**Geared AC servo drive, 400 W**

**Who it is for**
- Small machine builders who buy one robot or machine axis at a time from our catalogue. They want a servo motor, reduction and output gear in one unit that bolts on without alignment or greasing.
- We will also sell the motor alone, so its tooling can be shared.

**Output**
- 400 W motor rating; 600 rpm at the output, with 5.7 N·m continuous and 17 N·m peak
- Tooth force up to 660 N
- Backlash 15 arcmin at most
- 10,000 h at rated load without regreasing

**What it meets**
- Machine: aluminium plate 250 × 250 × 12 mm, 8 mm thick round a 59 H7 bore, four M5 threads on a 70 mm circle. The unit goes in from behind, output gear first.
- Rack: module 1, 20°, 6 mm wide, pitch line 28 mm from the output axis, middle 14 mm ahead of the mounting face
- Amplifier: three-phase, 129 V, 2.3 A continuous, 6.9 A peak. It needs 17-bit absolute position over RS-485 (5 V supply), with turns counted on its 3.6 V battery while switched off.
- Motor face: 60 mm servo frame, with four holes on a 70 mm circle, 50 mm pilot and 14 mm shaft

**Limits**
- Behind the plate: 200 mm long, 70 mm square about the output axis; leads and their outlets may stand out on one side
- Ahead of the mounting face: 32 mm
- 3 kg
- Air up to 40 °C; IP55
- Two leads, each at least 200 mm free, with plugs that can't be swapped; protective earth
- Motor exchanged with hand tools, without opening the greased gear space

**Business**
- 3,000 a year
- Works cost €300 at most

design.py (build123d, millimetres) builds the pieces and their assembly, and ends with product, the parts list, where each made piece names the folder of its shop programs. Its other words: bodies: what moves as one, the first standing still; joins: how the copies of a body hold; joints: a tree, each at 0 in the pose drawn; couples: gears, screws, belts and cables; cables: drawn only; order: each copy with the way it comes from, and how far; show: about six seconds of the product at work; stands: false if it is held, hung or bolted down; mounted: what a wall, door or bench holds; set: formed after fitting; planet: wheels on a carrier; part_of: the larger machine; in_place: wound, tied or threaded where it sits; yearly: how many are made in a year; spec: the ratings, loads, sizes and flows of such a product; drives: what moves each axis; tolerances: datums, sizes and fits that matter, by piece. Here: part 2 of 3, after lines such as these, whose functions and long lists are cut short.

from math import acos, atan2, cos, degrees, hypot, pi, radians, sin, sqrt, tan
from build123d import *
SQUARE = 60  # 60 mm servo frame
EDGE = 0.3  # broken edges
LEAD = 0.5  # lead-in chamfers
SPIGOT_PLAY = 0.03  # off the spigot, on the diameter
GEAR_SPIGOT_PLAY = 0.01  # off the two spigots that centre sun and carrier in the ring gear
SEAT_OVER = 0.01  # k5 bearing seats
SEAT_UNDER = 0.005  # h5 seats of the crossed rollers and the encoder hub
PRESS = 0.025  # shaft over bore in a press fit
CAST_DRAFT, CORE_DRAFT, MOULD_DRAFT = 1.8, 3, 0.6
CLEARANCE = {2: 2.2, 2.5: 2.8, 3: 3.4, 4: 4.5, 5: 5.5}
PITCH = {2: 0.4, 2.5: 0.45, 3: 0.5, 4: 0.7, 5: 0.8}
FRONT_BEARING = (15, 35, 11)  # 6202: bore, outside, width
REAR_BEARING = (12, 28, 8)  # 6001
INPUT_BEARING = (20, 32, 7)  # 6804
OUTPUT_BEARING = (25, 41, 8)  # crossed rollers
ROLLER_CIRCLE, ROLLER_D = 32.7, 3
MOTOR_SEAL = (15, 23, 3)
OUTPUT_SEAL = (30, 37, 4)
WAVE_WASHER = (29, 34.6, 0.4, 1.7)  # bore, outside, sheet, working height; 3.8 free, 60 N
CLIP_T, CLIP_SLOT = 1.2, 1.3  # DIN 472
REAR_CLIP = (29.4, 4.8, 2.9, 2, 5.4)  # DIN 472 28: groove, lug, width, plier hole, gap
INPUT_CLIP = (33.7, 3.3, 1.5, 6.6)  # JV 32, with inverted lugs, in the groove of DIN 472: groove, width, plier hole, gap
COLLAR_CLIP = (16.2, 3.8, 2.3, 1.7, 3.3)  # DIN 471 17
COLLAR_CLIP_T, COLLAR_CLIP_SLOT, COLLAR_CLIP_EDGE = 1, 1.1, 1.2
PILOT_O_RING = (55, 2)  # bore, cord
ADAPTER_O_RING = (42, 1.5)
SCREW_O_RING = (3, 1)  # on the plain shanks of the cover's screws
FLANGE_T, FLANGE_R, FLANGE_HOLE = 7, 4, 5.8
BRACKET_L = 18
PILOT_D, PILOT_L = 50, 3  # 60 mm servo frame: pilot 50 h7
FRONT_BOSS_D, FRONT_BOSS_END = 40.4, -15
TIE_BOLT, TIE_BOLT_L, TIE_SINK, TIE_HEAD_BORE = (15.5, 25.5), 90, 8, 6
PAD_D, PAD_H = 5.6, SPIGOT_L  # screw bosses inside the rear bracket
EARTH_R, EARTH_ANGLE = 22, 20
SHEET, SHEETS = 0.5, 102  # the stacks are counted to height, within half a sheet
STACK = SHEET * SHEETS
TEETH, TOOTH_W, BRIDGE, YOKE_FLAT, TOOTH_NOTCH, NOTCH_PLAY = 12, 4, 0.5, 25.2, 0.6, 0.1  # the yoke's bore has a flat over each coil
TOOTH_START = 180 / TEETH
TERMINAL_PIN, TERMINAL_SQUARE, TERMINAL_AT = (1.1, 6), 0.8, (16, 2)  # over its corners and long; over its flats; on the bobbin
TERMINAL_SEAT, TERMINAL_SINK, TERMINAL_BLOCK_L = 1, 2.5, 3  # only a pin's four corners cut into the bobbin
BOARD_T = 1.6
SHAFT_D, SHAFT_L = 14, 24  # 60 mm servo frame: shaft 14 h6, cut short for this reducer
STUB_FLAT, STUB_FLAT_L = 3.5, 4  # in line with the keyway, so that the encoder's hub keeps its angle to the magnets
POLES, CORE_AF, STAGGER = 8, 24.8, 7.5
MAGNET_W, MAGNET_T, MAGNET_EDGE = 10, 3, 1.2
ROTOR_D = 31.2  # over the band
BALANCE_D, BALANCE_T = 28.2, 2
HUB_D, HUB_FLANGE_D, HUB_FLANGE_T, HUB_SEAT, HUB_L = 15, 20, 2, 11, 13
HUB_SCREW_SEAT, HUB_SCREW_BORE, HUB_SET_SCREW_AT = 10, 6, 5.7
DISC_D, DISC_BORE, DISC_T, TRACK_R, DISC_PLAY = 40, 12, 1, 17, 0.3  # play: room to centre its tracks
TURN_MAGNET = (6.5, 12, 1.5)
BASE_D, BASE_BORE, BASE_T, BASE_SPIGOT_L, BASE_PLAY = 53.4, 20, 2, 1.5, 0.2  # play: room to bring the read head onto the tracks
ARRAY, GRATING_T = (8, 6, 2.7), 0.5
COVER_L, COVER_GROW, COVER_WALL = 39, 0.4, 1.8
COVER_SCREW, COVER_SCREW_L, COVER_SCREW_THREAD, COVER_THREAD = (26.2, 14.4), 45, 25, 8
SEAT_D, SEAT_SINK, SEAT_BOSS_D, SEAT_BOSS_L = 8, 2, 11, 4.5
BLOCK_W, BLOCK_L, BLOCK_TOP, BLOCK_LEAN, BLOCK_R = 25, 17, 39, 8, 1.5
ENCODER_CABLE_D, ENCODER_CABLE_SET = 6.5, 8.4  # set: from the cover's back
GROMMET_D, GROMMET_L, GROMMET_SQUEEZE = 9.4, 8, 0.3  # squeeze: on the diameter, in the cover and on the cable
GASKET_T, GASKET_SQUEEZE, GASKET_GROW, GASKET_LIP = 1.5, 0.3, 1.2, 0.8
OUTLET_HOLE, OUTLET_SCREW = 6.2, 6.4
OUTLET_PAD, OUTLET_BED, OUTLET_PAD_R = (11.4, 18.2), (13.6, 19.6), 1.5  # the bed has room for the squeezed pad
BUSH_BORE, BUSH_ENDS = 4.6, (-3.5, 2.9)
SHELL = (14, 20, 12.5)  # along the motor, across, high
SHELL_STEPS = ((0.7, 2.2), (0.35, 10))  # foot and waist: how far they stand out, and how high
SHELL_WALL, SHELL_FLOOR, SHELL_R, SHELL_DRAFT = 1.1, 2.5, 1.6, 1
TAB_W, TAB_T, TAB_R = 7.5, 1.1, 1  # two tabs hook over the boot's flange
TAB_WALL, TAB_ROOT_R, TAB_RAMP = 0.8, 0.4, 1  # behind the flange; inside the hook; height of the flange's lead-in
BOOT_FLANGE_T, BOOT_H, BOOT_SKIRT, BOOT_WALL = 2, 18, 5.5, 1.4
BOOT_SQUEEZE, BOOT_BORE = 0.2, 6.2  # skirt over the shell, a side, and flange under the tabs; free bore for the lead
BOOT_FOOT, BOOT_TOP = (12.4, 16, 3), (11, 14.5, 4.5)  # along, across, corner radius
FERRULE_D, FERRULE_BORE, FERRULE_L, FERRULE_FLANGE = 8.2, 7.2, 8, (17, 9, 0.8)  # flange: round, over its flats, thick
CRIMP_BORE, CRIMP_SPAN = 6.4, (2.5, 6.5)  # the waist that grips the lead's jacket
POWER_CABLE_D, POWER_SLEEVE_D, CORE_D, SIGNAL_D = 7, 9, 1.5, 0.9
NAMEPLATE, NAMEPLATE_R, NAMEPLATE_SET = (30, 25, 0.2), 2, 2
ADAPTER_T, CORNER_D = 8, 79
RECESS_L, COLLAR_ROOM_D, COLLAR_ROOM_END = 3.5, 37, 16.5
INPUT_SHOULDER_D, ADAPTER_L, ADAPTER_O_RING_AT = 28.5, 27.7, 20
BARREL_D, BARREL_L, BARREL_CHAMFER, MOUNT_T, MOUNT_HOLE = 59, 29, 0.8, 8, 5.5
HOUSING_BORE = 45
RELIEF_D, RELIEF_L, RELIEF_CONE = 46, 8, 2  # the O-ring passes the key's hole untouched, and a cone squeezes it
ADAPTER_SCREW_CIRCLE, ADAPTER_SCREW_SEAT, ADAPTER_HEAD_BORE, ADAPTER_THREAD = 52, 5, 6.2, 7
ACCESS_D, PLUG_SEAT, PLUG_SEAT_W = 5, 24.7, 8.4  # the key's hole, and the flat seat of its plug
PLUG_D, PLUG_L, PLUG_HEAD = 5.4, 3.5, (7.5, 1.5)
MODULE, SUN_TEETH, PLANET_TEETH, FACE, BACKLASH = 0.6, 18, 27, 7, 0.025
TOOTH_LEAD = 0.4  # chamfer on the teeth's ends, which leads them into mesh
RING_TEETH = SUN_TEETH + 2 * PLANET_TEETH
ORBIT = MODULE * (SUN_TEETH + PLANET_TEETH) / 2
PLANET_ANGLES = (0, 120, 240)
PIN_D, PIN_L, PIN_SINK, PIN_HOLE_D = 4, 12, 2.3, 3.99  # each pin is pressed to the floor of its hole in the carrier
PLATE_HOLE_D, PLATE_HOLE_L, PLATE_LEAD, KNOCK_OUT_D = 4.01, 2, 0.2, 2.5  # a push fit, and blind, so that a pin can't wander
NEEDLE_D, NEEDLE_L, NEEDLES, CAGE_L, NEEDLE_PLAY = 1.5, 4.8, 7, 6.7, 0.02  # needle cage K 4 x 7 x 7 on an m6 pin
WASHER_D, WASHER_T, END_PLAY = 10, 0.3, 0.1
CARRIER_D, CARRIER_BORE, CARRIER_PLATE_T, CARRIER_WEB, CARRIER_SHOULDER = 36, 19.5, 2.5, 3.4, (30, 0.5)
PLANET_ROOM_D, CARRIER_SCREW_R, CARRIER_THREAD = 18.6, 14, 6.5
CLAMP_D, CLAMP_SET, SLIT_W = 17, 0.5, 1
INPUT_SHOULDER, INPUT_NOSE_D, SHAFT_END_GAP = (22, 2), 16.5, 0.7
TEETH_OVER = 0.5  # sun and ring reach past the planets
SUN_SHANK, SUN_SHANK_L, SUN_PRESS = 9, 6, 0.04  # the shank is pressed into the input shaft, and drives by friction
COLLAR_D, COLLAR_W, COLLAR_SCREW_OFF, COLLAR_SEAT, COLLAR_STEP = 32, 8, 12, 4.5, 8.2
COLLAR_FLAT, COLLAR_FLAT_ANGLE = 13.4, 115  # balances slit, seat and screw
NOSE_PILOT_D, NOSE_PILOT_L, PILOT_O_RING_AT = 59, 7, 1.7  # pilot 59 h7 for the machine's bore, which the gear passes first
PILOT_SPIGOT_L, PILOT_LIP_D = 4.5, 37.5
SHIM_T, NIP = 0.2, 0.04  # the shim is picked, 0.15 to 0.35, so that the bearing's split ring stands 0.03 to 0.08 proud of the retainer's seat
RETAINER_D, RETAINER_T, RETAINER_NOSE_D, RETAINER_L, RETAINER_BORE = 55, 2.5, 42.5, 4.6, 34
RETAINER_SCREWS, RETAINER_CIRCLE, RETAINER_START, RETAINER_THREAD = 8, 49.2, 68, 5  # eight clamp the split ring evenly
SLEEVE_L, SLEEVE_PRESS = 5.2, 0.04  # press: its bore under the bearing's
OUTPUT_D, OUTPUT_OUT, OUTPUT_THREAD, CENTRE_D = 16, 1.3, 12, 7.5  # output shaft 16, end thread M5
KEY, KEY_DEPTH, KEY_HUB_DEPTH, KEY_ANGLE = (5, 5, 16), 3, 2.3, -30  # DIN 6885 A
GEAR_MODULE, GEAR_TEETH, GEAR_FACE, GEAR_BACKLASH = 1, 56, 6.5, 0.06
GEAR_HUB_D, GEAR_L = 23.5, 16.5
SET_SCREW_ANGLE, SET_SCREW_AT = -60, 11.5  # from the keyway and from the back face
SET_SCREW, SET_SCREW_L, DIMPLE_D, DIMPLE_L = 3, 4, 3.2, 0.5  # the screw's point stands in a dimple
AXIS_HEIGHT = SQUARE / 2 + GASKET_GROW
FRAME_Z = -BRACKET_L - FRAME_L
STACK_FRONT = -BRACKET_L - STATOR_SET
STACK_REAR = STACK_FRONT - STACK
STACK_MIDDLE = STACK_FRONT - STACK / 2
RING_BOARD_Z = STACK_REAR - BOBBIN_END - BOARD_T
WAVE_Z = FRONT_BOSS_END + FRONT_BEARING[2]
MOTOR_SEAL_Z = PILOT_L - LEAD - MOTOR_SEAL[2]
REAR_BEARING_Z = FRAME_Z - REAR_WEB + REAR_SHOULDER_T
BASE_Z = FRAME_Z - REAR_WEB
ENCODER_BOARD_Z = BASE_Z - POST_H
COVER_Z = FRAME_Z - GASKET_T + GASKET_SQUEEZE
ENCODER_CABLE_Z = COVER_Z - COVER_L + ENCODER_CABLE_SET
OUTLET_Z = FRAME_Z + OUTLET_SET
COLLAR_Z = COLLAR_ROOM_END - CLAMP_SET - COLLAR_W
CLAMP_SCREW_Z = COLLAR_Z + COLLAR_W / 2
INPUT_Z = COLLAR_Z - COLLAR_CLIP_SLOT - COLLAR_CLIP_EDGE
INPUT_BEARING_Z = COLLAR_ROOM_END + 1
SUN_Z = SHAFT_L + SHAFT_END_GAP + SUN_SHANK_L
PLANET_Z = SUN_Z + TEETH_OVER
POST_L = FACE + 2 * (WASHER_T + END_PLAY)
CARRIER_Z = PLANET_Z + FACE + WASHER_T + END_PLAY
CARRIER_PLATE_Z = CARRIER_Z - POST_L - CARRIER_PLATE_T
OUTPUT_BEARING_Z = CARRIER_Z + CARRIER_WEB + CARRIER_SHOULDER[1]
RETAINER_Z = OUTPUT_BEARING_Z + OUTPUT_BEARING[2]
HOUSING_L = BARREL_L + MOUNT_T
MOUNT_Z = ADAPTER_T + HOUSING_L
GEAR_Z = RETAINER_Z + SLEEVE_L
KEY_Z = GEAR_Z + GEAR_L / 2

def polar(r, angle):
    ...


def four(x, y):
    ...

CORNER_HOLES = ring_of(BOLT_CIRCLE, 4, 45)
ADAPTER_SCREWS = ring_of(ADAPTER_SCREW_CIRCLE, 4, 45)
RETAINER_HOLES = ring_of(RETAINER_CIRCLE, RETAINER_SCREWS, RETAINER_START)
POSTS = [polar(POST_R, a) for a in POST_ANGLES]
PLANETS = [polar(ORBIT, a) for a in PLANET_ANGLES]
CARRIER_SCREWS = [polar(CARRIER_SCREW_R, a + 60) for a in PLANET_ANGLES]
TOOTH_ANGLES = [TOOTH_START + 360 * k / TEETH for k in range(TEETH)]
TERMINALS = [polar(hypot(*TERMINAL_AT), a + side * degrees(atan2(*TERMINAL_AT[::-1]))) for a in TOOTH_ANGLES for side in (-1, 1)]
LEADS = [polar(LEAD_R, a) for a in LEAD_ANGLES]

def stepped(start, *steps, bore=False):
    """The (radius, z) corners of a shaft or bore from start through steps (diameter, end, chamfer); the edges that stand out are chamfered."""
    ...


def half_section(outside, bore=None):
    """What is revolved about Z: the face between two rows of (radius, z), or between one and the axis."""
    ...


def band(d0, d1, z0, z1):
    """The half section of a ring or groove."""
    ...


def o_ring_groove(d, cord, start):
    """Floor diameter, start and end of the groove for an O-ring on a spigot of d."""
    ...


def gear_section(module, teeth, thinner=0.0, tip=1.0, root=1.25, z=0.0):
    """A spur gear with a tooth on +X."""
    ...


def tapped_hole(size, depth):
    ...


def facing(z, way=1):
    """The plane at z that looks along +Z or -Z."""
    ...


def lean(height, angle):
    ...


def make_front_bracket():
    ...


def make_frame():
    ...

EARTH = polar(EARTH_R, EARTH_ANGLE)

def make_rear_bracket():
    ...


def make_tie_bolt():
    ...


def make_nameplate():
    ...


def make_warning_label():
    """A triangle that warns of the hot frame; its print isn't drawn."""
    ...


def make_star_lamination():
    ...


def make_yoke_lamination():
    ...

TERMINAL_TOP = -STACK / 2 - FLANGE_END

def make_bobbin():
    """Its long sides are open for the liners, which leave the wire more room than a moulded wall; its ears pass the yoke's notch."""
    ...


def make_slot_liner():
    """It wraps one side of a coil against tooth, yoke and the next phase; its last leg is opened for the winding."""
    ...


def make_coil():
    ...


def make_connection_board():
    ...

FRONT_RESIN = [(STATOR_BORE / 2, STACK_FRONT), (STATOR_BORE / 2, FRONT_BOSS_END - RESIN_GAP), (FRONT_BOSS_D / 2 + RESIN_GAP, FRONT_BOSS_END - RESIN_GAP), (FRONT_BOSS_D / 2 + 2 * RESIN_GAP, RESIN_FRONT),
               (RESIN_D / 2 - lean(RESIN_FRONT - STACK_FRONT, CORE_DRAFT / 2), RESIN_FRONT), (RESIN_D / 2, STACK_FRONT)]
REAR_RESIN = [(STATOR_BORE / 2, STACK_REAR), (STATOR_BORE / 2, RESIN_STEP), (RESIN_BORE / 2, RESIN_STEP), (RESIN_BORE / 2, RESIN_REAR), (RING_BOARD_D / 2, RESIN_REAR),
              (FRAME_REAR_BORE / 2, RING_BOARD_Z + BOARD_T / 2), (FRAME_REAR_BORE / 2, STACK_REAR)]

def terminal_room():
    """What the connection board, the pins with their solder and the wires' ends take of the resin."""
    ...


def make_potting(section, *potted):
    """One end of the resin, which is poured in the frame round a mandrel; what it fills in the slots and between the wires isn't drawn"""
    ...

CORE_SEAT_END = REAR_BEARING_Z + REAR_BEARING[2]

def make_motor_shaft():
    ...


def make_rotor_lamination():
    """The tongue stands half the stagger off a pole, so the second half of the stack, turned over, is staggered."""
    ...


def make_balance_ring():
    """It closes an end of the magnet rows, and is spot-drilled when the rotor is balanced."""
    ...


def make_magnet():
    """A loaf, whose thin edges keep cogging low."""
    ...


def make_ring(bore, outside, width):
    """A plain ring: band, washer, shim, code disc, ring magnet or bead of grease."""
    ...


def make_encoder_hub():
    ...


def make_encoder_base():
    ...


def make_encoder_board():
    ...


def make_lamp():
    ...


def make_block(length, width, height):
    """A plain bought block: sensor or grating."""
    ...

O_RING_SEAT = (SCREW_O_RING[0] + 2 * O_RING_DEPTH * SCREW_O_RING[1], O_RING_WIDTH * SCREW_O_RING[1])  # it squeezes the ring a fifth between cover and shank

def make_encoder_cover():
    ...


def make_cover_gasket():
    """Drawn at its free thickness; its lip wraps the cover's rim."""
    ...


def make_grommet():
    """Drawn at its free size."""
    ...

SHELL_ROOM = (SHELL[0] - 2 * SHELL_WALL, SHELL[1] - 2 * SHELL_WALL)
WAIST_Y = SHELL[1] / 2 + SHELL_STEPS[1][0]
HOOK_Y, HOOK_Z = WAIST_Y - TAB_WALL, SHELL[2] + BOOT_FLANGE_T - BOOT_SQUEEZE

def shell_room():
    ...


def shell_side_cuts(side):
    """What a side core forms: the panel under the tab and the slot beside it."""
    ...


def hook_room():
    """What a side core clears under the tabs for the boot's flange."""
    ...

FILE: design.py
def shell_tabs():
    """They are cast as hooks that end over the wall's inner edge, so that the core and the ferrule pass them."""
    root = SHELL_STEPS[1][1]
    with BuildPart() as tabs:
        with BuildSketch(Plane.XY.offset(root)):
            with Locations((0, WAIST_Y)):
                Rectangle(TAB_W, WAIST_Y - SHELL_ROOM[1] / 2, align=(Align.CENTER, Align.MAX))
        extrude(amount=HOOK_Z + TAB_T - root, taper=MOULD_DRAFT)
        for end, radius in ((-1, TAB_R), (0, EDGE)):
            fillet(tabs.faces().sort_by(Axis.Z)[-1].edges().sort_by(Axis.Y)[end], radius)
        mirror(about=Plane.XZ)
        add(hook_room(), mode=Mode.SUBTRACT)
    return tabs.part


def make_outlet_shell():
    with BuildPart() as shell:
        for out, height in (*SHELL_STEPS, (0, SHELL[2])):
            grow = out + lean(height, MOULD_DRAFT)
            with BuildSketch():
                RectangleRounded(SHELL[0] + 2 * grow, SHELL[1] + 2 * grow, SHELL_R + grow)
            extrude(amount=height, taper=MOULD_DRAFT)
        add(shell_tabs())
        add(shell_room(), mode=Mode.SUBTRACT)
        for side in (-1, 1):
            add(shell_side_cuts(side), mode=Mode.SUBTRACT)
        with BuildSketch():  # the gasket's bed
            RectangleRounded(*OUTLET_BED, OUTLET_PAD_R)
        extrude(amount=GASKET_T - GASKET_SQUEEZE, taper=CORE_DRAFT, mode=Mode.SUBTRACT)
        Hole(OUTLET_HOLE / 2, SHELL_FLOOR)
        with GridLocations(1, 2 * OUTLET_SCREW, 1, 2):
            Hole(CLEARANCE[2] / 2, SHELL_FLOOR)
    return shell.part


FERRULE_OUTSIDE = stepped(0, (FERRULE_FLANGE[0], FERRULE_FLANGE[2], 0), (FERRULE_D, FERRULE_L, 0))
FERRULE_INSIDE = stepped(0, (FERRULE_BORE, FERRULE_L, 0.2), bore=True)


def crimp_waist(d):
    """Where a wall of the ferrule lies once it is crimped; the section keeps its area."""
    waist = sqrt(d**2 - FERRULE_BORE**2 + CRIMP_BORE**2)
    return [(d / 2, CRIMP_SPAN[0] - 2 * LEAD), *[(waist / 2, z) for z in CRIMP_SPAN], (d / 2, CRIMP_SPAN[1] + 2 * LEAD)]


def make_ferrule(crimped=True):
    """Crimped on the power lead's jacket, it takes pull and twist to the outlet's two screws."""
    outside, inside = (crimp_waist(d) if crimped else [] for d in (FERRULE_D, FERRULE_BORE))
    with BuildPart() as ferrule:
        revolve(half_section(FERRULE_OUTSIDE[:3] + outside + FERRULE_OUTSIDE[3:], FERRULE_INSIDE[:2] + inside + FERRULE_INSIDE[2:]), Axis.Z)
        Box(FERRULE_FLANGE[1], 2 * FERRULE_FLANGE[0], 2 * FERRULE_L, mode=Mode.INTERSECT)
        with GridLocations(1, 2 * OUTLET_SCREW, 1, 2):
            Hole(CLEARANCE[2] / 2)
    return ferrule.part


def make_outlet_gasket():
    """Drawn at its free thickness; its bush keeps the cores off the edges of shell and frame."""
    with BuildPart() as gasket:
        with BuildSketch():
            RectangleRounded(*OUTLET_PAD, OUTLET_PAD_R)
            with GridLocations(1, 2 * OUTLET_SCREW, 1, 2):
                Circle(CLEARANCE[2] / 2, mode=Mode.SUBTRACT)
        extrude(amount=GASKET_T)
        revolve(band(0, OUTLET_HOLE, *BUSH_ENDS), Axis.Z)
        Hole(BUSH_BORE / 2)
    return gasket.part


def boot_room():
    """The hollow over the ferrule."""
    with BuildPart() as room:
        with BuildSketch(Plane.XY.offset(-BOOT_SKIRT)):
            RectangleRounded(*(v - 2 * BOOT_WALL for v in SHELL_ROOM), 2)
        with BuildSketch(Plane.XY.offset(BOOT_H / 3)):
            RectangleRounded(POWER_CABLE_D + 0.8, POWER_CABLE_D + 3.5, 3.5)
        loft(ruled=True)
    return room.part


def make_boot():
    """Drawn at its free size."""
    with BuildPart() as boot:
        with BuildSketch():
            RectangleRounded(*SHELL[:2], SHELL_R)
            with GridLocations(1, SHELL[1], 1, 2):
                Rectangle(TAB_W, SHELL[1] - 2 * HOOK_Y, mode=Mode.SUBTRACT)
        extrude(amount=BOOT_FLANGE_T)
        with BuildSketch(Plane.YZ):  # ramps lead the flange past the shell's hooks
            Polygon((SHELL_ROOM[1] / 2 + BOOT_SQUEEZE, 0), (HOOK_Y, 0), (HOOK_Y, TAB_RAMP), align=None)
            mirror(about=Plane.YZ)
        extrude(amount=TAB_W / 2, both=True, mode=Mode.SUBTRACT)
        for z, size in ((BOOT_FLANGE_T, BOOT_FOOT), (BOOT_H, BOOT_TOP)):
            with BuildSketch(Plane.XY.offset(z)):
                RectangleRounded(*size)
        loft(ruled=True)
        fillet(boot.faces().sort_by(Axis.Z)[-1].edges(), 0.8)
        with BuildSketch():
            RectangleRounded(*(v + 2 * BOOT_SQUEEZE for v in SHELL_ROOM), 0.8 + BOOT_SQUEEZE)
        extrude(amount=-BOOT_SKIRT, taper=SHELL_DRAFT)
        add(boot_room(), mode=Mode.SUBTRACT)
        Hole(BOOT_BORE / 2)
    return boot.part


# ---------------------------------------------------------------- reducer
ADAPTER_OUTSIDE = stepped(0, (CORNER_D, ADAPTER_T), (HOUSING_BORE - GEAR_SPIGOT_PLAY, ADAPTER_L, LEAD))
ADAPTER_BORE = stepped(0, (PILOT_D, RECESS_L), (COLLAR_ROOM_D, COLLAR_ROOM_END), (INPUT_SHOULDER_D, INPUT_BEARING_Z, 0.2), (INPUT_BEARING[1], ADAPTER_L), bore=True)
ADAPTER_GROOVE = o_ring_groove(HOUSING_BORE, ADAPTER_O_RING[1], ADAPTER_O_RING_AT)
INPUT_GROOVE = (INPUT_CLIP[0], INPUT_BEARING_Z + INPUT_BEARING[2], INPUT_BEARING_Z + INPUT_BEARING[2] + CLIP_SLOT)


def access_plane(z):
    """From the middle of the clamp's slit along its screw, toward the hole for the key."""
    return Plane((0, -COLLAR_SCREW_OFF, z), (0, 1, 0), (1, 0, 0))


def make_adapter():
    with BuildPart() as adapter:
        revolve(half_section(ADAPTER_OUTSIDE, ADAPTER_BORE), Axis.Z)
        Box(SQUARE, SQUARE, 2 * ADAPTER_L, mode=Mode.INTERSECT)
        revolve(band(ADAPTER_GROOVE[0], HOUSING_BORE, *ADAPTER_GROOVE[1:]), Axis.Z, mode=Mode.SUBTRACT)
        revolve(band(INPUT_SHOULDER_D, *INPUT_GROOVE), Axis.Z, mode=Mode.SUBTRACT)
        with Locations(facing(0, -1)):
            with Locations(*CORNER_HOLES):
                Hole(5 / 2)
            with Locations(*ADAPTER_SCREWS):
                CounterBoreHole(CLEARANCE[3] / 2, ADAPTER_HEAD_BORE / 2, ADAPTER_SCREW_SEAT, ADAPTER_T)
        with BuildSketch(access_plane(CLAMP_SCREW_Z)):
            Circle(ACCESS_D / 2)
        extrude(amount=SQUARE / 2, mode=Mode.SUBTRACT)
    return adapter.part


RING_SPAN = (PLANET_Z - TEETH_OVER - ADAPTER_T, PLANET_Z + FACE + TEETH_OVER - ADAPTER_T)
HOUSING_OUTSIDE = stepped(0, (BARREL_D, BARREL_L, BARREL_CHAMFER), (CORNER_D, HOUSING_L))
HOUSING_INSIDE = [*stepped(0, (RELIEF_D, RELIEF_L), (HOUSING_BORE, HOUSING_L), bore=True)[:3], (HOUSING_BORE / 2, RELIEF_L + RELIEF_CONE),
                  *stepped(0, (HOUSING_BORE, RING_SPAN[0]), (MODULE * (RING_TEETH - 2), RING_SPAN[1], TOOTH_LEAD), (HOUSING_BORE, HOUSING_L), bore=True)[2:]]


def ring_gaps(z=0.0):
    """The room between the ring gear's teeth: the broach's section."""
    return gear_section(MODULE, RING_TEETH, tip=1.2, root=1.0, z=z)


def make_gear_housing():
    with BuildPart() as housing:
        revolve(half_section(HOUSING_OUTSIDE, HOUSING_INSIDE), Axis.Z)
        Box(SQUARE, SQUARE, 2 * HOUSING_L, mode=Mode.INTERSECT)
        with Locations(facing(HOUSING_L)):
            with Locations(*CORNER_HOLES):
                Hole(MOUNT_HOLE / 2, MOUNT_T)
            with Locations(*RETAINER_HOLES):
                add(tapped_hole(2, RETAINER_THREAD), mode=Mode.SUBTRACT)
        with Locations(facing(0, -1)), Locations(*ADAPTER_SCREWS):
            add(tapped_hole(3, ADAPTER_THREAD), mode=Mode.SUBTRACT)
        with BuildSketch(access_plane(CLAMP_SCREW_Z - ADAPTER_T)):
            Circle(ACCESS_D / 2)
        extrude(amount=SQUARE / 2, mode=Mode.SUBTRACT)
        with BuildSketch(access_plane(CLAMP_SCREW_Z - ADAPTER_T).offset(PLUG_SEAT)):  # the plug's seat runs out at the rear face
            SlotCenterPoint((0, -PLUG_SEAT_W), (0, 0), PLUG_SEAT_W)
        extrude(amount=SQUARE / 2, mode=Mode.SUBTRACT)
        extrude(ring_gaps(RING_SPAN[0]), RING_SPAN[1] - RING_SPAN[0], mode=Mode.SUBTRACT)
    return housing.part


def make_access_plug():
    """Drawn at its free size; its head lies on z = 0, and a fingernail gets under it where the seat runs out."""
    with BuildPart() as plug:
        revolve(half_section(stepped(-PLUG_L, (PLUG_D, 0, LEAD), PLUG_HEAD)), Axis.Z)
    return plug.part


SHIM_Z = OUTPUT_BEARING_Z - SHIM_T
PILOT_OUTSIDE = stepped(-PILOT_SPIGOT_L, (HOUSING_BORE - GEAR_SPIGOT_PLAY, 0, LEAD), (NOSE_PILOT_D - SPIGOT_PLAY / 2, NOSE_PILOT_L, LEAD))
PILOT_INSIDE = stepped(-PILOT_SPIGOT_L, (PILOT_LIP_D, SHIM_Z - MOUNT_Z), (OUTPUT_BEARING[1], RETAINER_Z - NIP - MOUNT_Z, 0.2), (RETAINER_D, NOSE_PILOT_L, 0.2), bore=True)
SHIM = (PILOT_LIP_D, OUTPUT_BEARING[1] - 0.4, SHIM_T)
PILOT_GROOVE = o_ring_groove(NOSE_PILOT_D, PILOT_O_RING[1], PILOT_O_RING_AT)


def make_pilot_ring():
    with BuildPart() as ring:
        revolve(half_section(PILOT_OUTSIDE, PILOT_INSIDE), Axis.Z)
        revolve(band(PILOT_GROOVE[0], NOSE_PILOT_D, *PILOT_GROOVE[1:]), Axis.Z, mode=Mode.SUBTRACT)
        with Locations(*RETAINER_HOLES):
            Hole(CLEARANCE[2] / 2)
    return ring.part


RETAINER_SINK_D = 4.48  # ISO 10642 M2
RETAINER_OUTSIDE = stepped(0, (RETAINER_D - SPIGOT_PLAY, RETAINER_T, 0.2), (RETAINER_NOSE_D, RETAINER_L))
RETAINER_INSIDE = stepped(0, (RETAINER_BORE, RETAINER_L - OUTPUT_SEAL[2], 0.1), (OUTPUT_SEAL[1], RETAINER_L), bore=True)


def make_bearing_retainer():
    """Its rim centres it in the pilot ring; its screws draw it over the nip until it lies flat there."""
    with BuildPart() as retainer:
        revolve(half_section(RETAINER_OUTSIDE, RETAINER_INSIDE), Axis.Z)
        with Locations(facing(RETAINER_T)), Locations(*RETAINER_HOLES):
            CounterSinkHole(CLEARANCE[2] / 2, RETAINER_SINK_D / 2, RETAINER_T, 90)
    return retainer.part


INPUT_SEAT_END = INPUT_BEARING_Z + INPUT_BEARING[2] - INPUT_Z
INPUT_L = SUN_Z - INPUT_Z
SLIT_L = COLLAR_ROOM_END - INPUT_Z
INPUT_OUTSIDE = stepped(0, (CLAMP_D - SPIGOT_PLAY, SLIT_L - CLAMP_SET), (INPUT_BEARING[0] + SEAT_OVER, INPUT_SEAT_END), (INPUT_SHOULDER[0], INPUT_SEAT_END + INPUT_SHOULDER[1]), (INPUT_NOSE_D, INPUT_L))
INPUT_INSIDE = stepped(0, (SHAFT_D, INPUT_L - SUN_SHANK_L - 0.2), (SUN_SHANK, INPUT_L, 0.2), bore=True)
COLLAR_GROOVE = (COLLAR_CLIP[0], COLLAR_CLIP_EDGE, COLLAR_CLIP_EDGE + COLLAR_CLIP_SLOT)


def make_input_shaft():
    """The slack collar is caught between its shoulder and a circlip, under the key's hole."""
    with BuildPart() as shaft:
        revolve(half_section(INPUT_OUTSIDE, INPUT_INSIDE), Axis.Z)
        revolve(band(COLLAR_GROOVE[0], CLAMP_D, *COLLAR_GROOVE[1:]), Axis.Z, mode=Mode.SUBTRACT)
        Box(SLIT_W, 2 * CLAMP_D, 2 * SLIT_L, mode=Mode.SUBTRACT)
    return shaft.part


COLLAR_OUTSIDE = stepped(0, (COLLAR_D, COLLAR_W))
COLLAR_INSIDE = stepped(0, (CLAMP_D, COLLAR_W), bore=True)


def make_clamp_collar():
    with BuildPart() as collar:
        revolve(half_section(COLLAR_OUTSIDE, COLLAR_INSIDE), Axis.Z)
        with BuildSketch():
            Rectangle(SLIT_W, COLLAR_D, align=(Align.CENTER, Align.MAX))
            with Locations((COLLAR_SEAT, -COLLAR_STEP)):  # the screw's seat
                Rectangle(COLLAR_D, COLLAR_D, align=(Align.MIN, Align.MAX))
            with PolarLocations(COLLAR_FLAT, 1, COLLAR_FLAT_ANGLE):
                Rectangle(COLLAR_D, COLLAR_D, align=(Align.MIN, Align.CENTER))
        extrude(amount=COLLAR_W, mode=Mode.SUBTRACT)
        for d, way in ((CLEARANCE[4], 1), (4, -1)):
            with BuildSketch(access_plane(COLLAR_W / 2)):
                Circle(d / 2)
            extrude(amount=way * COLLAR_D / 2, mode=Mode.SUBTRACT)
    return collar.part


SUN_FACE = FACE + TEETH_OVER
SUN_OUTSIDE = stepped(-SUN_SHANK_L, (SUN_SHANK + SUN_PRESS, 0), (MODULE * (SUN_TEETH + 2), SUN_FACE, TOOTH_LEAD))


def make_sun_gear():
    """Its shank is thinner than the teeth's roots, so the hob runs out over it."""
    with BuildPart() as sun:
        extrude(gear_section(MODULE, SUN_TEETH), SUN_FACE)
        revolve(half_section(SUN_OUTSIDE[:3]), Axis.Z)
        revolve(half_section(SUN_OUTSIDE), Axis.Z, mode=Mode.INTERSECT)
    return sun.part


PLANET_BORE = PIN_D + 2 * NEEDLE_D + NEEDLE_PLAY
PLANET_OUTSIDE = stepped(0, (MODULE * (PLANET_TEETH + 2), FACE, TOOTH_LEAD))
PLANET_INSIDE = stepped(0, (PLANET_BORE, FACE, 0.2), bore=True)


def make_planet_gear():
    with BuildPart() as planet:
        extrude(gear_section(MODULE, PLANET_TEETH, BACKLASH), FACE)
        revolve(half_section(PLANET_OUTSIDE, PLANET_INSIDE), Axis.Z, mode=Mode.INTERSECT)
    return planet.part


CARRIER_END = GEAR_Z + GEAR_L + OUTPUT_OUT - CARRIER_Z
CARRIER_STEP = GEAR_Z - CARRIER_Z - 0.2  # short of the sleeve's end, on which the gear bears
GEAR_SEAT_END = GEAR_Z + GEAR_FACE - CARRIER_Z
CARRIER_SEATS = ((OUTPUT_BEARING[0] - SEAT_UNDER, OUTPUT_BEARING_Z - CARRIER_Z, CARRIER_STEP), (OUTPUT_D + PRESS, CARRIER_STEP, GEAR_SEAT_END), (OUTPUT_D - SEAT_OVER, GEAR_SEAT_END, CARRIER_END))  # diameter, from, to
CARRIER_OUTSIDE = stepped(-POST_L, (CARRIER_D, CARRIER_WEB), (CARRIER_SHOULDER[0], CARRIER_SEATS[0][1], 0), *[(d, end) for d, _, end in CARRIER_SEATS[:2]], (CARRIER_SEATS[2][0], CARRIER_END, 0.6))
DIMPLE_Z = GEAR_Z + SET_SCREW_AT - CARRIER_Z
CARRIER_INSIDE = stepped(-POST_L, (CARRIER_BORE, 0), (0, CARRIER_END), bore=True)


def make_carrier():
    """Planet carrier and output shaft in one."""
    with BuildPart() as carrier:
        revolve(half_section(CARRIER_OUTSIDE, CARRIER_INSIDE), Axis.Z)
        with BuildSketch():  # room for the planets leaves three posts
            with Locations(*PLANETS):
                Circle(PLANET_ROOM_D / 2)
        extrude(amount=-POST_L, mode=Mode.SUBTRACT)
        with Locations(*PLANETS):
            Hole(PIN_HOLE_D / 2, PIN_SINK)
        with Locations(facing(-POST_L, -1)), Locations(*[(x, -y) for x, y in CARRIER_SCREWS]):
            add(tapped_hole(3, CARRIER_THREAD), mode=Mode.SUBTRACT)
        with BuildSketch(Plane(origin=(*polar(OUTPUT_D / 2 - KEY_DEPTH, KEY_ANGLE), KEY_Z - CARRIER_Z), x_dir=(0, 0, 1), z_dir=(*polar(1, KEY_ANGLE), 0))):
            SlotOverall(KEY[2], KEY[0])
        extrude(amount=KEY[1], mode=Mode.SUBTRACT)
        with BuildSketch(Plane(origin=(*polar(OUTPUT_D / 2 - DIMPLE_L, KEY_ANGLE + SET_SCREW_ANGLE), DIMPLE_Z), z_dir=(*polar(1, KEY_ANGLE + SET_SCREW_ANGLE), 0))):
            Circle(DIMPLE_D / 2)
        extrude(amount=2 * DIMPLE_L, mode=Mode.SUBTRACT)
        with Locations(facing(CARRIER_END)):
            add(tapped_hole(5, OUTPUT_THREAD), mode=Mode.SUBTRACT)
            CounterSinkHole(5 / 2, CENTRE_D / 2, CENTRE_D, 60)
    return carrier.part


PLATE_OUTSIDE = stepped(0, (CARRIER_D, CARRIER_PLATE_T))
PLATE_INSIDE = stepped(0, (CARRIER_BORE, CARRIER_PLATE_T), bore=True)
PLATE_SINK_D = 6.72  # ISO 10642 M3


def make_carrier_plate():
    with BuildPart() as plate:
        revolve(half_section(PLATE_OUTSIDE, PLATE_INSIDE), Axis.Z)
        with Locations(facing(CARRIER_PLATE_T)), Locations(*PLANETS):
            Hole(KNOCK_OUT_D / 2)
            CounterSinkHole(PLATE_HOLE_D / 2, PIN_D / 2 + PLATE_LEAD, PLATE_HOLE_L, 90)
        with Locations(facing(0, -1)), Locations(*[(x, -y) for x, y in CARRIER_SCREWS]):
            CounterSinkHole(CLEARANCE[3] / 2, PLATE_SINK_D / 2, CARRIER_PLATE_T, 90)
    return plate.part


SLEEVE_BORE = OUTPUT_BEARING[0] - SLEEVE_PRESS
SLEEVE_OUTSIDE = stepped(0, (OUTPUT_SEAL[0], SLEEVE_L))
SLEEVE_INSIDE = stepped(0, (SLEEVE_BORE, SLEEVE_L), bore=True)


def make_seal_sleeve():
    """A hard skin on a tough core; the pressed gear backs it."""
    with BuildPart() as sleeve:
        revolve(half_section(SLEEVE_OUTSIDE, SLEEVE_INSIDE), Axis.Z)
    return sleeve.part


GEAR_OUTSIDE = stepped(0, (GEAR_MODULE * (GEAR_TEETH + 2), GEAR_FACE, 0), (GEAR_HUB_D, GEAR_L))
GEAR_INSIDE = stepped(0, (OUTPUT_D, GEAR_L, LEAD), bore=True)


def make_output_gear():
    with BuildPart() as gear:
        extrude(gear_section(GEAR_MODULE, GEAR_TEETH, GEAR_BACKLASH), GEAR_FACE)
        revolve(half_section(GEAR_OUTSIDE[2:]), Axis.Z)
        revolve(half_section(GEAR_INSIDE), Axis.Z, mode=Mode.SUBTRACT)
        Box(OUTPUT_D / 2 + KEY_HUB_DEPTH, KEY[0], GEAR_L, align=(Align.MIN, Align.CENTER, Align.MIN), mode=Mode.SUBTRACT)
        with BuildSketch(Plane(origin=(0, 0, SET_SCREW_AT), z_dir=(*polar(1, SET_SCREW_ANGLE), 0))):
            Circle(SET_SCREW / 2)
        extrude(amount=GEAR_HUB_D, mode=Mode.SUBTRACT)
    return gear.part


# ---------------------------------------------------------------- bought parts
HEADS = {  # diameter, height, hexagon socket
    "cap": {3: (5.5, 3, 2.5), 4: (7, 4, 3), 5: (8.5, 5, 4)},
    "button": {3: (5.7, 1.65, 2)},
    "pan": {2: (4, 1.6, 0), 2.5: (5, 2.1, 0), 3: (5.6, 2.4, 0)},
    "sunk": {2: (RETAINER_SINK_D, 1.24, 1.3), 3: (PLATE_SINK_D, 1.86, 2)},
}
SEMS_WASHERS = ((7, 0.5), (5.9, 0.7))  # plain and spring washer of the cover's screws, drawn with them
SEMS_T = sum(t for _, t in SEMS_WASHERS)
LOCK_WASHER = (6, 0.4)  # toothed, captive on the earth screw


def make_screw(kind, size, length, washers=()):
    d, height, key = HEADS[kind][size]
    under = sum(t for _, t in washers)
    top = 0 if kind == "sunk" else under + height
    with BuildPart() as screw:
        revolve(half_section(stepped(under - length, (size, 0, 0.12 * size), (d, 1, 0))[:3]), Axis.Z)
        z = 0
        for washer, t in washers:
            revolve(band(0, washer, z, z + t), Axis.Z)
            z += t
        if kind == "sunk":
            revolve(half_section([(size / 2, -height), (d / 2, 0)]), Axis.Z)
        else:
            revolve(band(0, d, under, top), Axis.Z)
            fillet(screw.faces().sort_by(Axis.Z)[-1].edges(), height * (0.1 if kind == "cap" else 0.6))
        with BuildSketch(Plane.XY.offset(top)):
            if key:
                RegularPolygon(key / 2, 6, major_radius=False)
            else:
                Rectangle(0.5 * d, 0.12 * d)
                Rectangle(0.12 * d, 0.5 * d)
        extrude(amount=-0.55 * height, mode=Mode.SUBTRACT)
    return screw.part


def make_set_screw():
    with BuildPart() as screw:
        revolve(half_section([(SET_SCREW / 2 - LEAD, -SET_SCREW_L), (SET_SCREW / 2, LEAD - SET_SCREW_L), (SET_SCREW / 2, 0)]), Axis.Z)
        with BuildSketch():
            RegularPolygon(SET_SCREW / 4, 6, major_radius=False)
        extrude(amount=-SET_SCREW_L / 2, mode=Mode.SUBTRACT)
    return screw.part


def make_inner_ring(bore, outside, width):
    land, ball = bore + 0.32 * (outside - bore), 0.25 * (outside - bore)
    with BuildPart() as ring:
        revolve(half_section(stepped(0, (land, width, 0)), stepped(0, (bore, width), bore=True)), Axis.Z)
        with Locations((0, 0, width / 2)):
            Torus((bore + outside) / 4, ball / 2, mode=Mode.SUBTRACT)
    return ring.part


def make_outer_ring(bore, outside, width):
    """With the balls, as one torus, and both seals"""
    seal, land = bore + 0.32 * (outside - bore) + 0.4, outside - 0.32 * (outside - bore)
    with BuildPart() as ring:
        revolve(half_section(stepped(0, (outside, width)), stepped(0, (land, EDGE, 0), (seal, width - EDGE, 0), (land, width, 0), bore=True)), Axis.Z)
        with Locations((0, 0, width / 2)):
            Torus((bore + outside) / 4, 0.125 * (outside - bore) - 0.02)
    return ring.part


def make_roller_outer_ring():
    p, h, c = ROLLER_CIRCLE / 2 + 0.25, ROLLER_D * 0.707, OUTPUT_BEARING[2] / 2
    with BuildPart() as ring:
        revolve(half_section(stepped(0, (OUTPUT_BEARING[1], 2 * c, 0.4)), [(p, 0), (p, c - h), (p + h, c), (p, c + h), (p, 2 * c)]), Axis.Z)
    return ring.part


def make_roller_inner_ring():
    """The row of crossed rollers is drawn as one ridge on this ring"""
    p, h, c = ROLLER_CIRCLE / 2, ROLLER_D * 0.707, OUTPUT_BEARING[2] / 2
    outside = [(p - 0.25, 0), (p - 0.25, c - h), (p, c - h), (p + h, c), (p, c + h), (p - 0.25, c + h), (p - 0.25, 2 * c)]
    with BuildPart() as ring:
        revolve(half_section(outside, stepped(0, (OUTPUT_BEARING[0], 2 * c, 0.4), bore=True)), Axis.Z)
    return ring.part


def make_needle_set():
    """The needles and their cage, drawn as one body"""
    circle = PIN_D + NEEDLE_D
    with BuildPart() as needles:
        revolve(band(circle - 0.7 * NEEDLE_D, circle + 0.7 * NEEDLE_D, -CAGE_L / 2, CAGE_L / 2), Axis.Z)
        with PolarLocations(circle / 2, NEEDLES):
            Cylinder(NEEDLE_D / 2, NEEDLE_L)
    return needles.part


def make_lip_seal(shaft, outside, width):
    """The air side lies on z = 0."""
    r, h = shaft / 2, (outside - shaft) / 2
    outline = [(0.93, 0), (1, 0.1), (1, 0.9), (0.93, 1), (0.76, 1), (0.72, 0.28), (0.4, 0.28), (0.36, 0.5), (0.45, 0.8), (0.36, 0.95), (0.25, 0.95), (0, 0.72), (0.2, 0.28), (0.22, 0)]
    with BuildPart() as seal:
        with BuildSketch(Plane.XZ):
            with BuildLine():
                Polyline(*[(r + a * h, b * width) for a, b in outline], close=True)
            make_face()
        revolve(axis=Axis.Z)
    return seal.part


def make_o_ring(bore, cord):
    with BuildPart() as ring:
        Torus((bore + cord) / 2, cord / 2)
    return ring.part

def make_wave_washer():
    bore, outside, sheet, high = WAVE_WASHER
    wave = (high - sheet) / 2
    rims = [Edge.make_spline([(*polar(d / 2, a), wave + wave * cos(radians(3 * a))) for a in range(0, 360, 10)], periodic=True) for d in (bore, outside)]
    with BuildPart() as washer:
        extrude(Face.make_surface_from_curves(*rims), amount=sheet, dir=(0, 0, 1))
    return washer.part


def make_circlip(groove, lug, width, hole, gap):
    outer = groove / 2
    reach, across = outer - lug + hole, gap / 2 + hole
    turn = atan2(across, sqrt(reach**2 - across**2))
    with BuildPart() as clip:
        with BuildSketch():
            Circle(outer + width)
            with Locations((0, -0.2 * width)):
                Circle(outer - 0.8 * width, mode=Mode.SUBTRACT)
            with Locations(Rot(0, 0, degrees(turn))), Locations((-gap / 4, -outer)):
                Rectangle(2 * hole + gap / 2, 2 * lug)
            mirror(about=Plane.YZ)
            Circle(outer, mode=Mode.INTERSECT)
            Rectangle(gap, 2 * outer, align=(Align.CENTER, Align.MAX), mode=Mode.SUBTRACT)
            with Locations(*[(side * across, -reach * cos(turn)) for side in (-1, 1)]):
                Circle(hole / 2, mode=Mode.SUBTRACT)
        extrude(amount=CLIP_T)
    return clip.part


def make_inverted_circlip(groove, width, hole, gap):
    """Its lugs lie in the groove, so its bore is round and clears a thin bearing's inner ring."""
    outer, across = groove / 2, gap / 2 + hole
    with BuildPart() as clip:
        with BuildSketch():
            Rectangle(gap + 4 * hole, groove, align=(Align.CENTER, Align.MAX))
            Circle(outer, mode=Mode.INTERSECT)
            with Locations((0, width / 4)):
                Circle(outer - width / 4)
            Circle(outer - width, mode=Mode.SUBTRACT)
            Rectangle(gap, groove, align=(Align.CENTER, Align.MAX), mode=Mode.SUBTRACT)
            with Locations(*[(side * across, -sqrt((outer - width + hole) ** 2 - across**2)) for side in (-1, 1)]):
                Circle(hole / 2, mode=Mode.SUBTRACT)
        extrude(amount=CLIP_T)
    return clip.part


def make_shaft_circlip(groove, lug, width, hole, gap):
    inner, across = groove / 2, gap / 2 + hole
    with BuildPart() as clip:
        with BuildSketch():
            with Locations((0, 0.2 * width)):
                Circle(inner + 0.8 * width)
            with Locations((0, -0.6 * inner)):
                Rectangle(gap + 4 * hole, inner + lug, align=(Align.CENTER, Align.MAX))
            Circle(inner + lug, mode=Mode.INTERSECT)
            Circle(inner, mode=Mode.SUBTRACT)
            Rectangle(gap, 2 * groove, align=(Align.CENTER, Align.MAX), mode=Mode.SUBTRACT)
            with Locations(*[(side * across, -sqrt((inner + lug - hole) ** 2 - across**2)) for side in (-1, 1)]):
                Circle(hole / 2, mode=Mode.SUBTRACT)
        extrude(amount=COLLAR_CLIP_T)
    return clip.part


def make_pin(d, length):
    with BuildPart() as pin:
        revolve(half_section(stepped(0, (d, length, LEAD))), Axis.Z)
    return pin.part


def make_terminal_pin():
    with BuildPart() as pin:
        with BuildSketch():
            Circle(TERMINAL_PIN[0] / 2)
            Rectangle(TERMINAL_SQUARE, TERMINAL_SQUARE, mode=Mode.INTERSECT)
        extrude(amount=TERMINAL_PIN[1])
    return pin.part


def make_key():
    with BuildPart() as key:
        with BuildSketch():
            SlotOverall(KEY[2], KEY[0])
        extrude(amount=KEY[1])
        chamfer(key.faces().filter_by(Plane.XY).edges(), EDGE)
    return key.part


TERMINAL = (5.5, 0.8, 3.2, 9.5)  # eye, sheet, barrel, length from the eye's middle


def make_earth_terminal():
    eye, sheet, barrel, length = TERMINAL
    with BuildPart() as terminal:
        with BuildSketch():
            Circle(eye / 2)
            Rectangle(length / 2, barrel / 2, align=(Align.MIN, Align.CENTER))
            Circle(3.2 / 2, mode=Mode.SUBTRACT)
        extrude(amount=sheet)
        with BuildSketch(Plane.YZ.offset(length / 2 - LEAD)):
            with Locations((0, barrel / 2)):
                Circle(barrel / 2)
                Circle(CORE_D / 2 + 0.1, mode=Mode.SUBTRACT)
        extrude(amount=length / 2 + LEAD)
    return terminal.part


LEAD_PLUG_L, LEAD_PLUG_PITCH, LEAD_PLUG_WALL = 24, 4.14, 1.5  # Mini-Universal MATE-N-LOK


def lead_plug_width(rows):
    return rows * LEAD_PLUG_PITCH + LEAD_PLUG_WALL


def make_lead_plug(rows):
    """The cable enters at z = 0; each pin stands in a silo, and one silo is keyed."""
    width = lead_plug_width(rows)
    with BuildPart() as plug:
        with BuildSketch():
            RectangleRounded(width, width, 0.6)
        extrude(amount=LEAD_PLUG_L / 2)
        with BuildSketch(Plane.XY.offset(LEAD_PLUG_L / 2)):
            with GridLocations(LEAD_PLUG_PITCH, LEAD_PLUG_PITCH, rows, rows) as silos:
                Circle(1.8)
            with Locations(silos.local_locations[0]):
                Rectangle(3.6, 3.6)
            with GridLocations(LEAD_PLUG_PITCH, LEAD_PLUG_PITCH, rows, rows):
                Circle(1.2, mode=Mode.SUBTRACT)
        extrude(amount=LEAD_PLUG_L / 2)
        with BuildSketch(Plane.YZ):  # the latch
            y = width / 2
            Polygon((y, 6), (y, 9), (y + 1.5, 9), (y + 1.5, 17), (y + 0.7, 17), (y + 2.7, 20), (y + 2.7, 2), (y + 1.5, 2), (y + 1.5, 6), align=None)
        extrude(amount=1.7, both=True)
    return plug.part


TIE = (3.6, 1.1, (6, 6, 4.5))  # width, thickness, head
STOP_TIE = (2.5, 1, (4.5, 3.2, 3.5))
BUNDLE = (POWER_CABLE_D + ENCODER_CABLE_D + 0.4, POWER_CABLE_D + 0.2)


def make_cable_tie(bundle, width, thickness, head):
    """Round a bundle that lies along Z; the head stands toward +Y."""
    with BuildPart() as tie:
        for grow, mode in ((2 * thickness, Mode.ADD), (0, Mode.SUBTRACT)):
            with BuildSketch():
                if bundle[0] > bundle[1]:
                    SlotOverall(*(v + grow for v in bundle))
                else:
                    Circle((bundle[0] + grow) / 2)
            extrude(amount=width / 2, both=True, mode=mode)
        with BuildSketch(Plane.XZ.offset(-bundle[1] / 2)):
            with Locations(((bundle[0] - bundle[1]) / 3, 0)):
                RectangleRounded(*head[:2], 1.2)
        extrude(amount=-head[2])
    return tie.part


# ---------------------------------------------------------------- places
AXIS = Location(Plane((0, 0, AXIS_HEIGHT), (0, 1, 0), (1, 0, 0)))
REARWARD = Rot(0, 180, 0)


def at(z, x=0.0, y=0.0, turn=0.0):
    return AXIS * Pos(x, y, z) * Rot(0, 0, turn)


def point(z, x=0.0, y=0.0):
    return [z, x, AXIS_HEIGHT + y]


def upright(z, y, x=0.0):
    return Pos(*point(z, x, y))


TIE_PLACE = Plane((9, 71, 96.5), x_dir=(0.1, 0.85, 0.5), z_dir=(0.75, 0.245, -0.5665))
POWER_PLUG = Plane((78, 135, lead_plug_width(2) / 2), (-0.6, 0.8, 0), (0.8, 0.6, 0))
ENCODER_PLUG = Plane((88, 168, lead_plug_width(3) / 2), (-0.8, 0.6, 0), (0.6, 0.8, 0))
SHELL_Y = SQUARE / 2
EARTH_PLACE = at(FRAME_Z + PAD_H, *EARTH, EARTH_ANGLE - 100)
ACCESS = AXIS * Location(access_plane(CLAMP_SCREW_Z))
ENCODER_STOP_Y = 26.5  # a tie that takes a pull on the encoder lead to the cover
FERRULE_Y = SHELL_Y + SHELL_FLOOR

if __name__ == "__main__":
    star, yoke, rotor_sheet = make_star_lamination(), make_yoke_lamination(), make_rotor_lamination()
    bobbin, coil, magnet, balance_ring = make_bobbin(), make_coil(), make_magnet(), make_balance_ring()
    liner, terminal_pin, set_screw = make_slot_liner(), make_terminal_pin(), make_set_screw()
    planet, needles, planet_pin, thrust_washer = make_planet_gear(), make_needle_set(), make_pin(PIN_D, PIN_L), make_ring(PIN_D + 0.1, WASHER_D, WASHER_T)
    tie_bolt, motor_screw, cover_screw = make_tie_bolt(), make_screw("cap", 5, 16), make_screw("pan", 3, COVER_SCREW_L, SEMS_WASHERS)
    board_screw, outlet_screw, adapter_screw = make_screw("pan", 2.5, 20), make_screw("pan", 2, 8), make_screw("button", 3, 8)
    retainer_screw, carrier_screw, screw_seal = make_screw("sunk", 2, 12), make_screw("sunk", 3, 8), make_o_ring(*SCREW_O_RING)
    layers = [STACK_REAR + SHEET * k for k in range(SHEETS)]
    pins = [*[Pos(*p, STACK_MIDDLE + TERMINAL_TOP + TERMINAL_SINK - TERMINAL_PIN[1]) for p in TERMINALS], *[Pos(*p, RING_BOARD_Z + BOARD_T - TERMINAL_PIN[1]) for p in LEADS]]
    poles = [Pos(0, 0, STACK_MIDDLE) * Rot(0, 0, a) * piece for a in TOOTH_ANGLES for piece in (bobbin, coil)]
    encoder = at(ENCODER_BOARD_Z) * REARWARD
    hub = at(REAR_BEARING_Z) * REARWARD
    assembly = Compound(children=[
        at(FRAME_Z) * make_frame(),  # Frame-1
        at(0) * make_front_bracket(),  # Front bracket-1
        at(FRAME_Z) * make_rear_bracket(),  # Rear bracket-1
        *[at(-TIE_SINK, *p) * tie_bolt for p in four(*TIE_BOLT)],  # Tie bolt
        upright(-BRACKET_L - NAMEPLATE_SET - NAMEPLATE[0] / 2, 0, -SQUARE / 2) * Rot(90, 0, 0) * make_nameplate(),  # Nameplate-1
        upright(STACK_MIDDLE, SQUARE / 2) * make_warning_label(),  # Warning label-1
        *[at(z, turn=TOOTH_START) * star for z in layers],  # Star lamination
        *[at(z, turn=TOOTH_START) * yoke for z in layers],  # Yoke lamination
        *[at(STACK_MIDDLE, turn=a) * bobbin for a in TOOTH_ANGLES],  # Bobbin
        *[at(STACK_MIDDLE, turn=a) * Rot(over, 0, 0) * liner for a in TOOTH_ANGLES for over in (0, 180)],  # Slot liner
        *[at(STACK_MIDDLE, turn=a) * coil for a in TOOTH_ANGLES],  # Coil
        *[AXIS * place * terminal_pin for place in pins],  # Terminal pin
        at(RING_BOARD_Z) * make_connection_board(),  # Connection board-1
        at(0) * make_potting(FRONT_RESIN, *poles),  # Front potting-1
        at(0) * make_potting(REAR_RESIN, terminal_room(), *poles),  # Rear potting-1
        EARTH_PLACE * make_earth_terminal(),  # Earth terminal-1
        EARTH_PLACE * Pos(0, 0, TERMINAL[1]) * make_screw("pan", 3, 6, [LOCK_WASHER]),  # Earth screw-1
        at(0) * make_motor_shaft(),  # Motor shaft-1
        *[(at(z) if z < STACK_MIDDLE else at(z + SHEET) * Rot(180, 0, 0)) * rotor_sheet for z in layers],  # Rotor lamination
        *[at(z, turn=360 * k / POLES + a) * Pos(CORE_AF / 2, 0) * magnet for z, a in ((STACK_REAR, STAGGER / 2), (STACK_MIDDLE, -STAGGER / 2)) for k in range(POLES)],  # Magnet
        *[at(z) * balance_ring for z in (STACK_REAR - BALANCE_T, STACK_FRONT)],  # Balance ring
        at(STACK_REAR) * make_ring(CORE_AF + 2 * MAGNET_T, ROTOR_D, STACK),  # Magnet band-1
        at(FRONT_BOSS_END) * make_inner_ring(*FRONT_BEARING),  # Front bearing inner ring-1
        at(FRONT_BOSS_END) * make_outer_ring(*FRONT_BEARING),  # Front bearing outer ring-1
        at(WAVE_Z) * make_wave_washer(),  # Wave washer-1
        at(MOTOR_SEAL_Z) * make_lip_seal(*MOTOR_SEAL),  # Motor seal-1
        at(REAR_BEARING_Z) * make_inner_ring(*REAR_BEARING),  # Rear bearing inner ring-1
        at(REAR_BEARING_Z) * make_outer_ring(*REAR_BEARING),  # Rear bearing outer ring-1
        at(CORE_SEAT_END) * make_circlip(*REAR_CLIP),  # Rear circlip-1
        hub * make_encoder_hub(),  # Encoder hub-1
        hub * Pos(0, 0, HUB_SCREW_SEAT) * make_screw("cap", 3, 10),  # Hub screw-1
        at(REAR_BEARING_Z - HUB_SET_SCREW_AT, STUB_FLAT + SET_SCREW_L) * Rot(0, 90, 0) * set_screw,  # Hub set screw-1
        hub * Pos(0, 0, HUB_SEAT) * make_ring(DISC_BORE, DISC_D, DISC_T),  # Code disc-1
        hub * Pos(0, 0, HUB_L) * make_ring(*TURN_MAGNET),  # Turn magnet-1
        at(BASE_Z) * REARWARD * make_encoder_base(),  # Encoder base-1
        at(BASE_Z - BASE_T, 0, -TRACK_R) * REARWARD * make_lamp(),  # Encoder lamp-1
        encoder * make_encoder_board(),  # Encoder board-1
        at(ENCODER_BOARD_Z, 0, -TRACK_R) * make_block(*ARRAY),  # Photodiode array-1
        at(ENCODER_BOARD_Z + ARRAY[2], 0, -TRACK_R) * make_block(*ARRAY[:2], GRATING_T),  # Grating-1
        *[encoder * Pos(*p, BOARD_T) * board_screw for p in POSTS],  # Board screw
        at(FRAME_Z) * make_cover_gasket(),  # Cover gasket-1
        at(COVER_Z) * make_encoder_cover(),  # Encoder cover-1
        upright(ENCODER_CABLE_Z, BLOCK_TOP - GROMMET_L) * make_grommet(),  # Grommet-1
        *[at(COVER_Z - COVER_L + SEAT_SINK + O_RING_SEAT[1] / 2, *p) * screw_seal for p in four(*COVER_SCREW)],  # Screw O-ring
        *[at(COVER_Z - COVER_L + SEAT_SINK, *p) * REARWARD * cover_screw for p in four(*COVER_SCREW)],  # Cover screw
        upright(OUTLET_Z, SHELL_Y) * make_outlet_gasket(),  # Outlet gasket-1
        upright(OUTLET_Z, SHELL_Y) * make_outlet_shell(),  # Outlet shell-1
        upright(OUTLET_Z, FERRULE_Y) * make_ferrule(),  # Ferrule-1
        *[upright(OUTLET_Z, FERRULE_Y + FERRULE_FLANGE[2], side * OUTLET_SCREW) * outlet_screw for side in (-1, 1)],  # Outlet screw
        upright(OUTLET_Z, SHELL_Y + SHELL[2]) * make_boot(),  # Boot-1
        upright(ENCODER_CABLE_Z, ENCODER_STOP_Y) * make_cable_tie((ENCODER_CABLE_D, ENCODER_CABLE_D), *STOP_TIE),  # Encoder lead stop-1
        at(0) * make_adapter(),  # Adapter-1
        *[at(-FLANGE_T, *p) * REARWARD * motor_screw for p in CORNER_HOLES],  # Motor screw
        *[at(ADAPTER_SCREW_SEAT, *p) * REARWARD * adapter_screw for p in ADAPTER_SCREWS],  # Adapter screw
        at(sum(ADAPTER_GROOVE[1:]) / 2) * make_o_ring(ADAPTER_GROOVE[0], ADAPTER_O_RING[1]),  # Adapter O-ring-1
        at(INPUT_BEARING_Z) * make_inner_ring(*INPUT_BEARING),  # Input bearing inner ring-1
        at(INPUT_BEARING_Z) * make_outer_ring(*INPUT_BEARING),  # Input bearing outer ring-1
        at(INPUT_GROOVE[1]) * make_inverted_circlip(*INPUT_CLIP),  # Input circlip-1
        at(INPUT_Z) * make_input_shaft(),  # Input shaft-1
        at(COLLAR_Z) * make_clamp_collar(),  # Clamp collar-1
        ACCESS * Pos(0, 0, COLLAR_SEAT) * make_screw("cap", 4, 12),  # Clamp screw-1
        at(COLLAR_Z - COLLAR_CLIP_T) * make_shaft_circlip(*COLLAR_CLIP),  # Collar circlip-1
        ACCESS * Pos(0, 0, PLUG_SEAT) * make_access_plug(),  # Access plug-1
        at(SUN_Z) * make_sun_gear(),  # Sun gear-1
        at(ADAPTER_T) * make_gear_housing(),  # Gear housing-1
        at(ADAPTER_L) * make_ring(CARRIER_D + 2 * LEAD, HOUSING_BORE, SUN_Z - ADAPTER_L),  # Grease-1
        *[at(PLANET_Z, turn=a) * Pos(ORBIT, 0) * planet for a in PLANET_ANGLES],  # Planet gear
        *[at(PLANET_Z + FACE / 2, *p) * needles for p in PLANETS],  # Needle set
        *[at(CARRIER_Z + PIN_SINK - PIN_L, *p) * planet_pin for p in PLANETS],  # Planet pin
        *[at(z, *p) * thrust_washer for z in (CARRIER_Z - WASHER_T, CARRIER_Z - POST_L) for p in PLANETS],  # Thrust washer
        at(CARRIER_Z) * make_carrier(),  # Carrier-1
        at(CARRIER_PLATE_Z) * make_carrier_plate(),  # Carrier plate-1
        *[at(CARRIER_PLATE_Z, *p) * REARWARD * carrier_screw for p in CARRIER_SCREWS],  # Carrier screw
        at(OUTPUT_BEARING_Z) * make_roller_inner_ring(),  # Output bearing inner ring-1
        at(OUTPUT_BEARING_Z) * make_roller_outer_ring(),  # Output bearing outer ring-1
        at(SHIM_Z) * make_ring(*SHIM),  # Bearing shim-1
        at(MOUNT_Z) * make_pilot_ring(),  # Pilot ring-1
        at(MOUNT_Z + sum(PILOT_GROOVE[1:]) / 2) * make_o_ring(PILOT_GROOVE[0], PILOT_O_RING[1]),  # Pilot O-ring-1
        at(RETAINER_Z) * make_bearing_retainer(),  # Bearing retainer-1
        *[at(RETAINER_Z + RETAINER_T, *p) * retainer_screw for p in RETAINER_HOLES],  # Retainer screw
        at(RETAINER_Z + RETAINER_L) * REARWARD * make_lip_seal(*OUTPUT_SEAL),  # Output seal-1
        at(RETAINER_Z) * make_seal_sleeve(),  # Seal sleeve-1
        at(KEY_Z, turn=KEY_ANGLE) * Pos(OUTPUT_D / 2 - KEY_DEPTH, 0) * Rot(0, 90, 0) * make_key(),  # Key-1
        at(GEAR_Z, turn=KEY_ANGLE) * make_output_gear(),  # Output gear-1
        at(GEAR_Z + SET_SCREW_AT, turn=KEY_ANGLE + SET_SCREW_ANGLE) * Pos(OUTPUT_D / 2 - DIMPLE_L + SET_SCREW_L, 0) * Rot(0, 90, 0) * set_screw,  # Set screw-1
        Location(TIE_PLACE) * make_cable_tie(BUNDLE, *TIE),  # Cable tie-1
        Location(POWER_PLUG) * make_lead_plug(2),  # Power plug-1
        Location(ENCODER_PLUG) * make_lead_plug(3),  # Encoder plug-1
    ])


def copies(name, count, first=1):
    return [f"{name}-{k}" for k in range(first, first + count)]


def made(folder, material, finish):
    return {"folder": folder, "material": material, "finish": finish}


def bought(name, material, finish, grams, **more):
    return {"bought": name, "material": material, "finish": finish, "grams": grams, **more}


def thread(size, start, end, male=False):
    return {"male": male, "d": size, "pitch": PITCH[size], "from": list(start), "to": list(end)}


def put(names, way, travel):
    return {"put": [names] if isinstance(names, str) else names, "from": list(way), "travel": travel}


def outward(angle):
    return (0, *polar(1, angle))


def fit(size, d, *places):
    """The ISO tolerance of a piece's diameter d, at places along its axis."""
    return {"features": [{"at": [d / 2, 0, z], "size": size} for z in places]}


def lead(d, finish, *through):
    return {"d": d, "finish": finish, "through": [["housing", list(p), list(way)] for p, way in through]}


def in_tie(side):
    return tuple(TIE_PLACE.from_local_coords((side * (BUNDLE[0] - BUNDLE[1]) / 2, 0, 0))), tuple(TIE_PLACE.z_dir)


def into(plug):
    return tuple(plug.origin), tuple(plug.z_dir)


FRONT, REAR, UP, DOWN = (1, 0, 0), (-1, 0, 0), (0, 0, 1), (0, 0, -1)
BLACK, MOULDED_BLACK = "#141312 paint", "#161617 plastic"
STARS, YOKES, ROTOR_SHEETS = (copies(f"{name} lamination", SHEETS) for name in ("Star", "Yoke", "Rotor"))
MAGNETS, BOBBINS, COILS = copies("Magnet", 2 * POLES), copies("Bobbin", TEETH), copies("Coil", TEETH)
LINERS, PINS = copies("Slot liner", 2 * TEETH), copies("Terminal pin", len(TERMINALS) + len(LEADS))
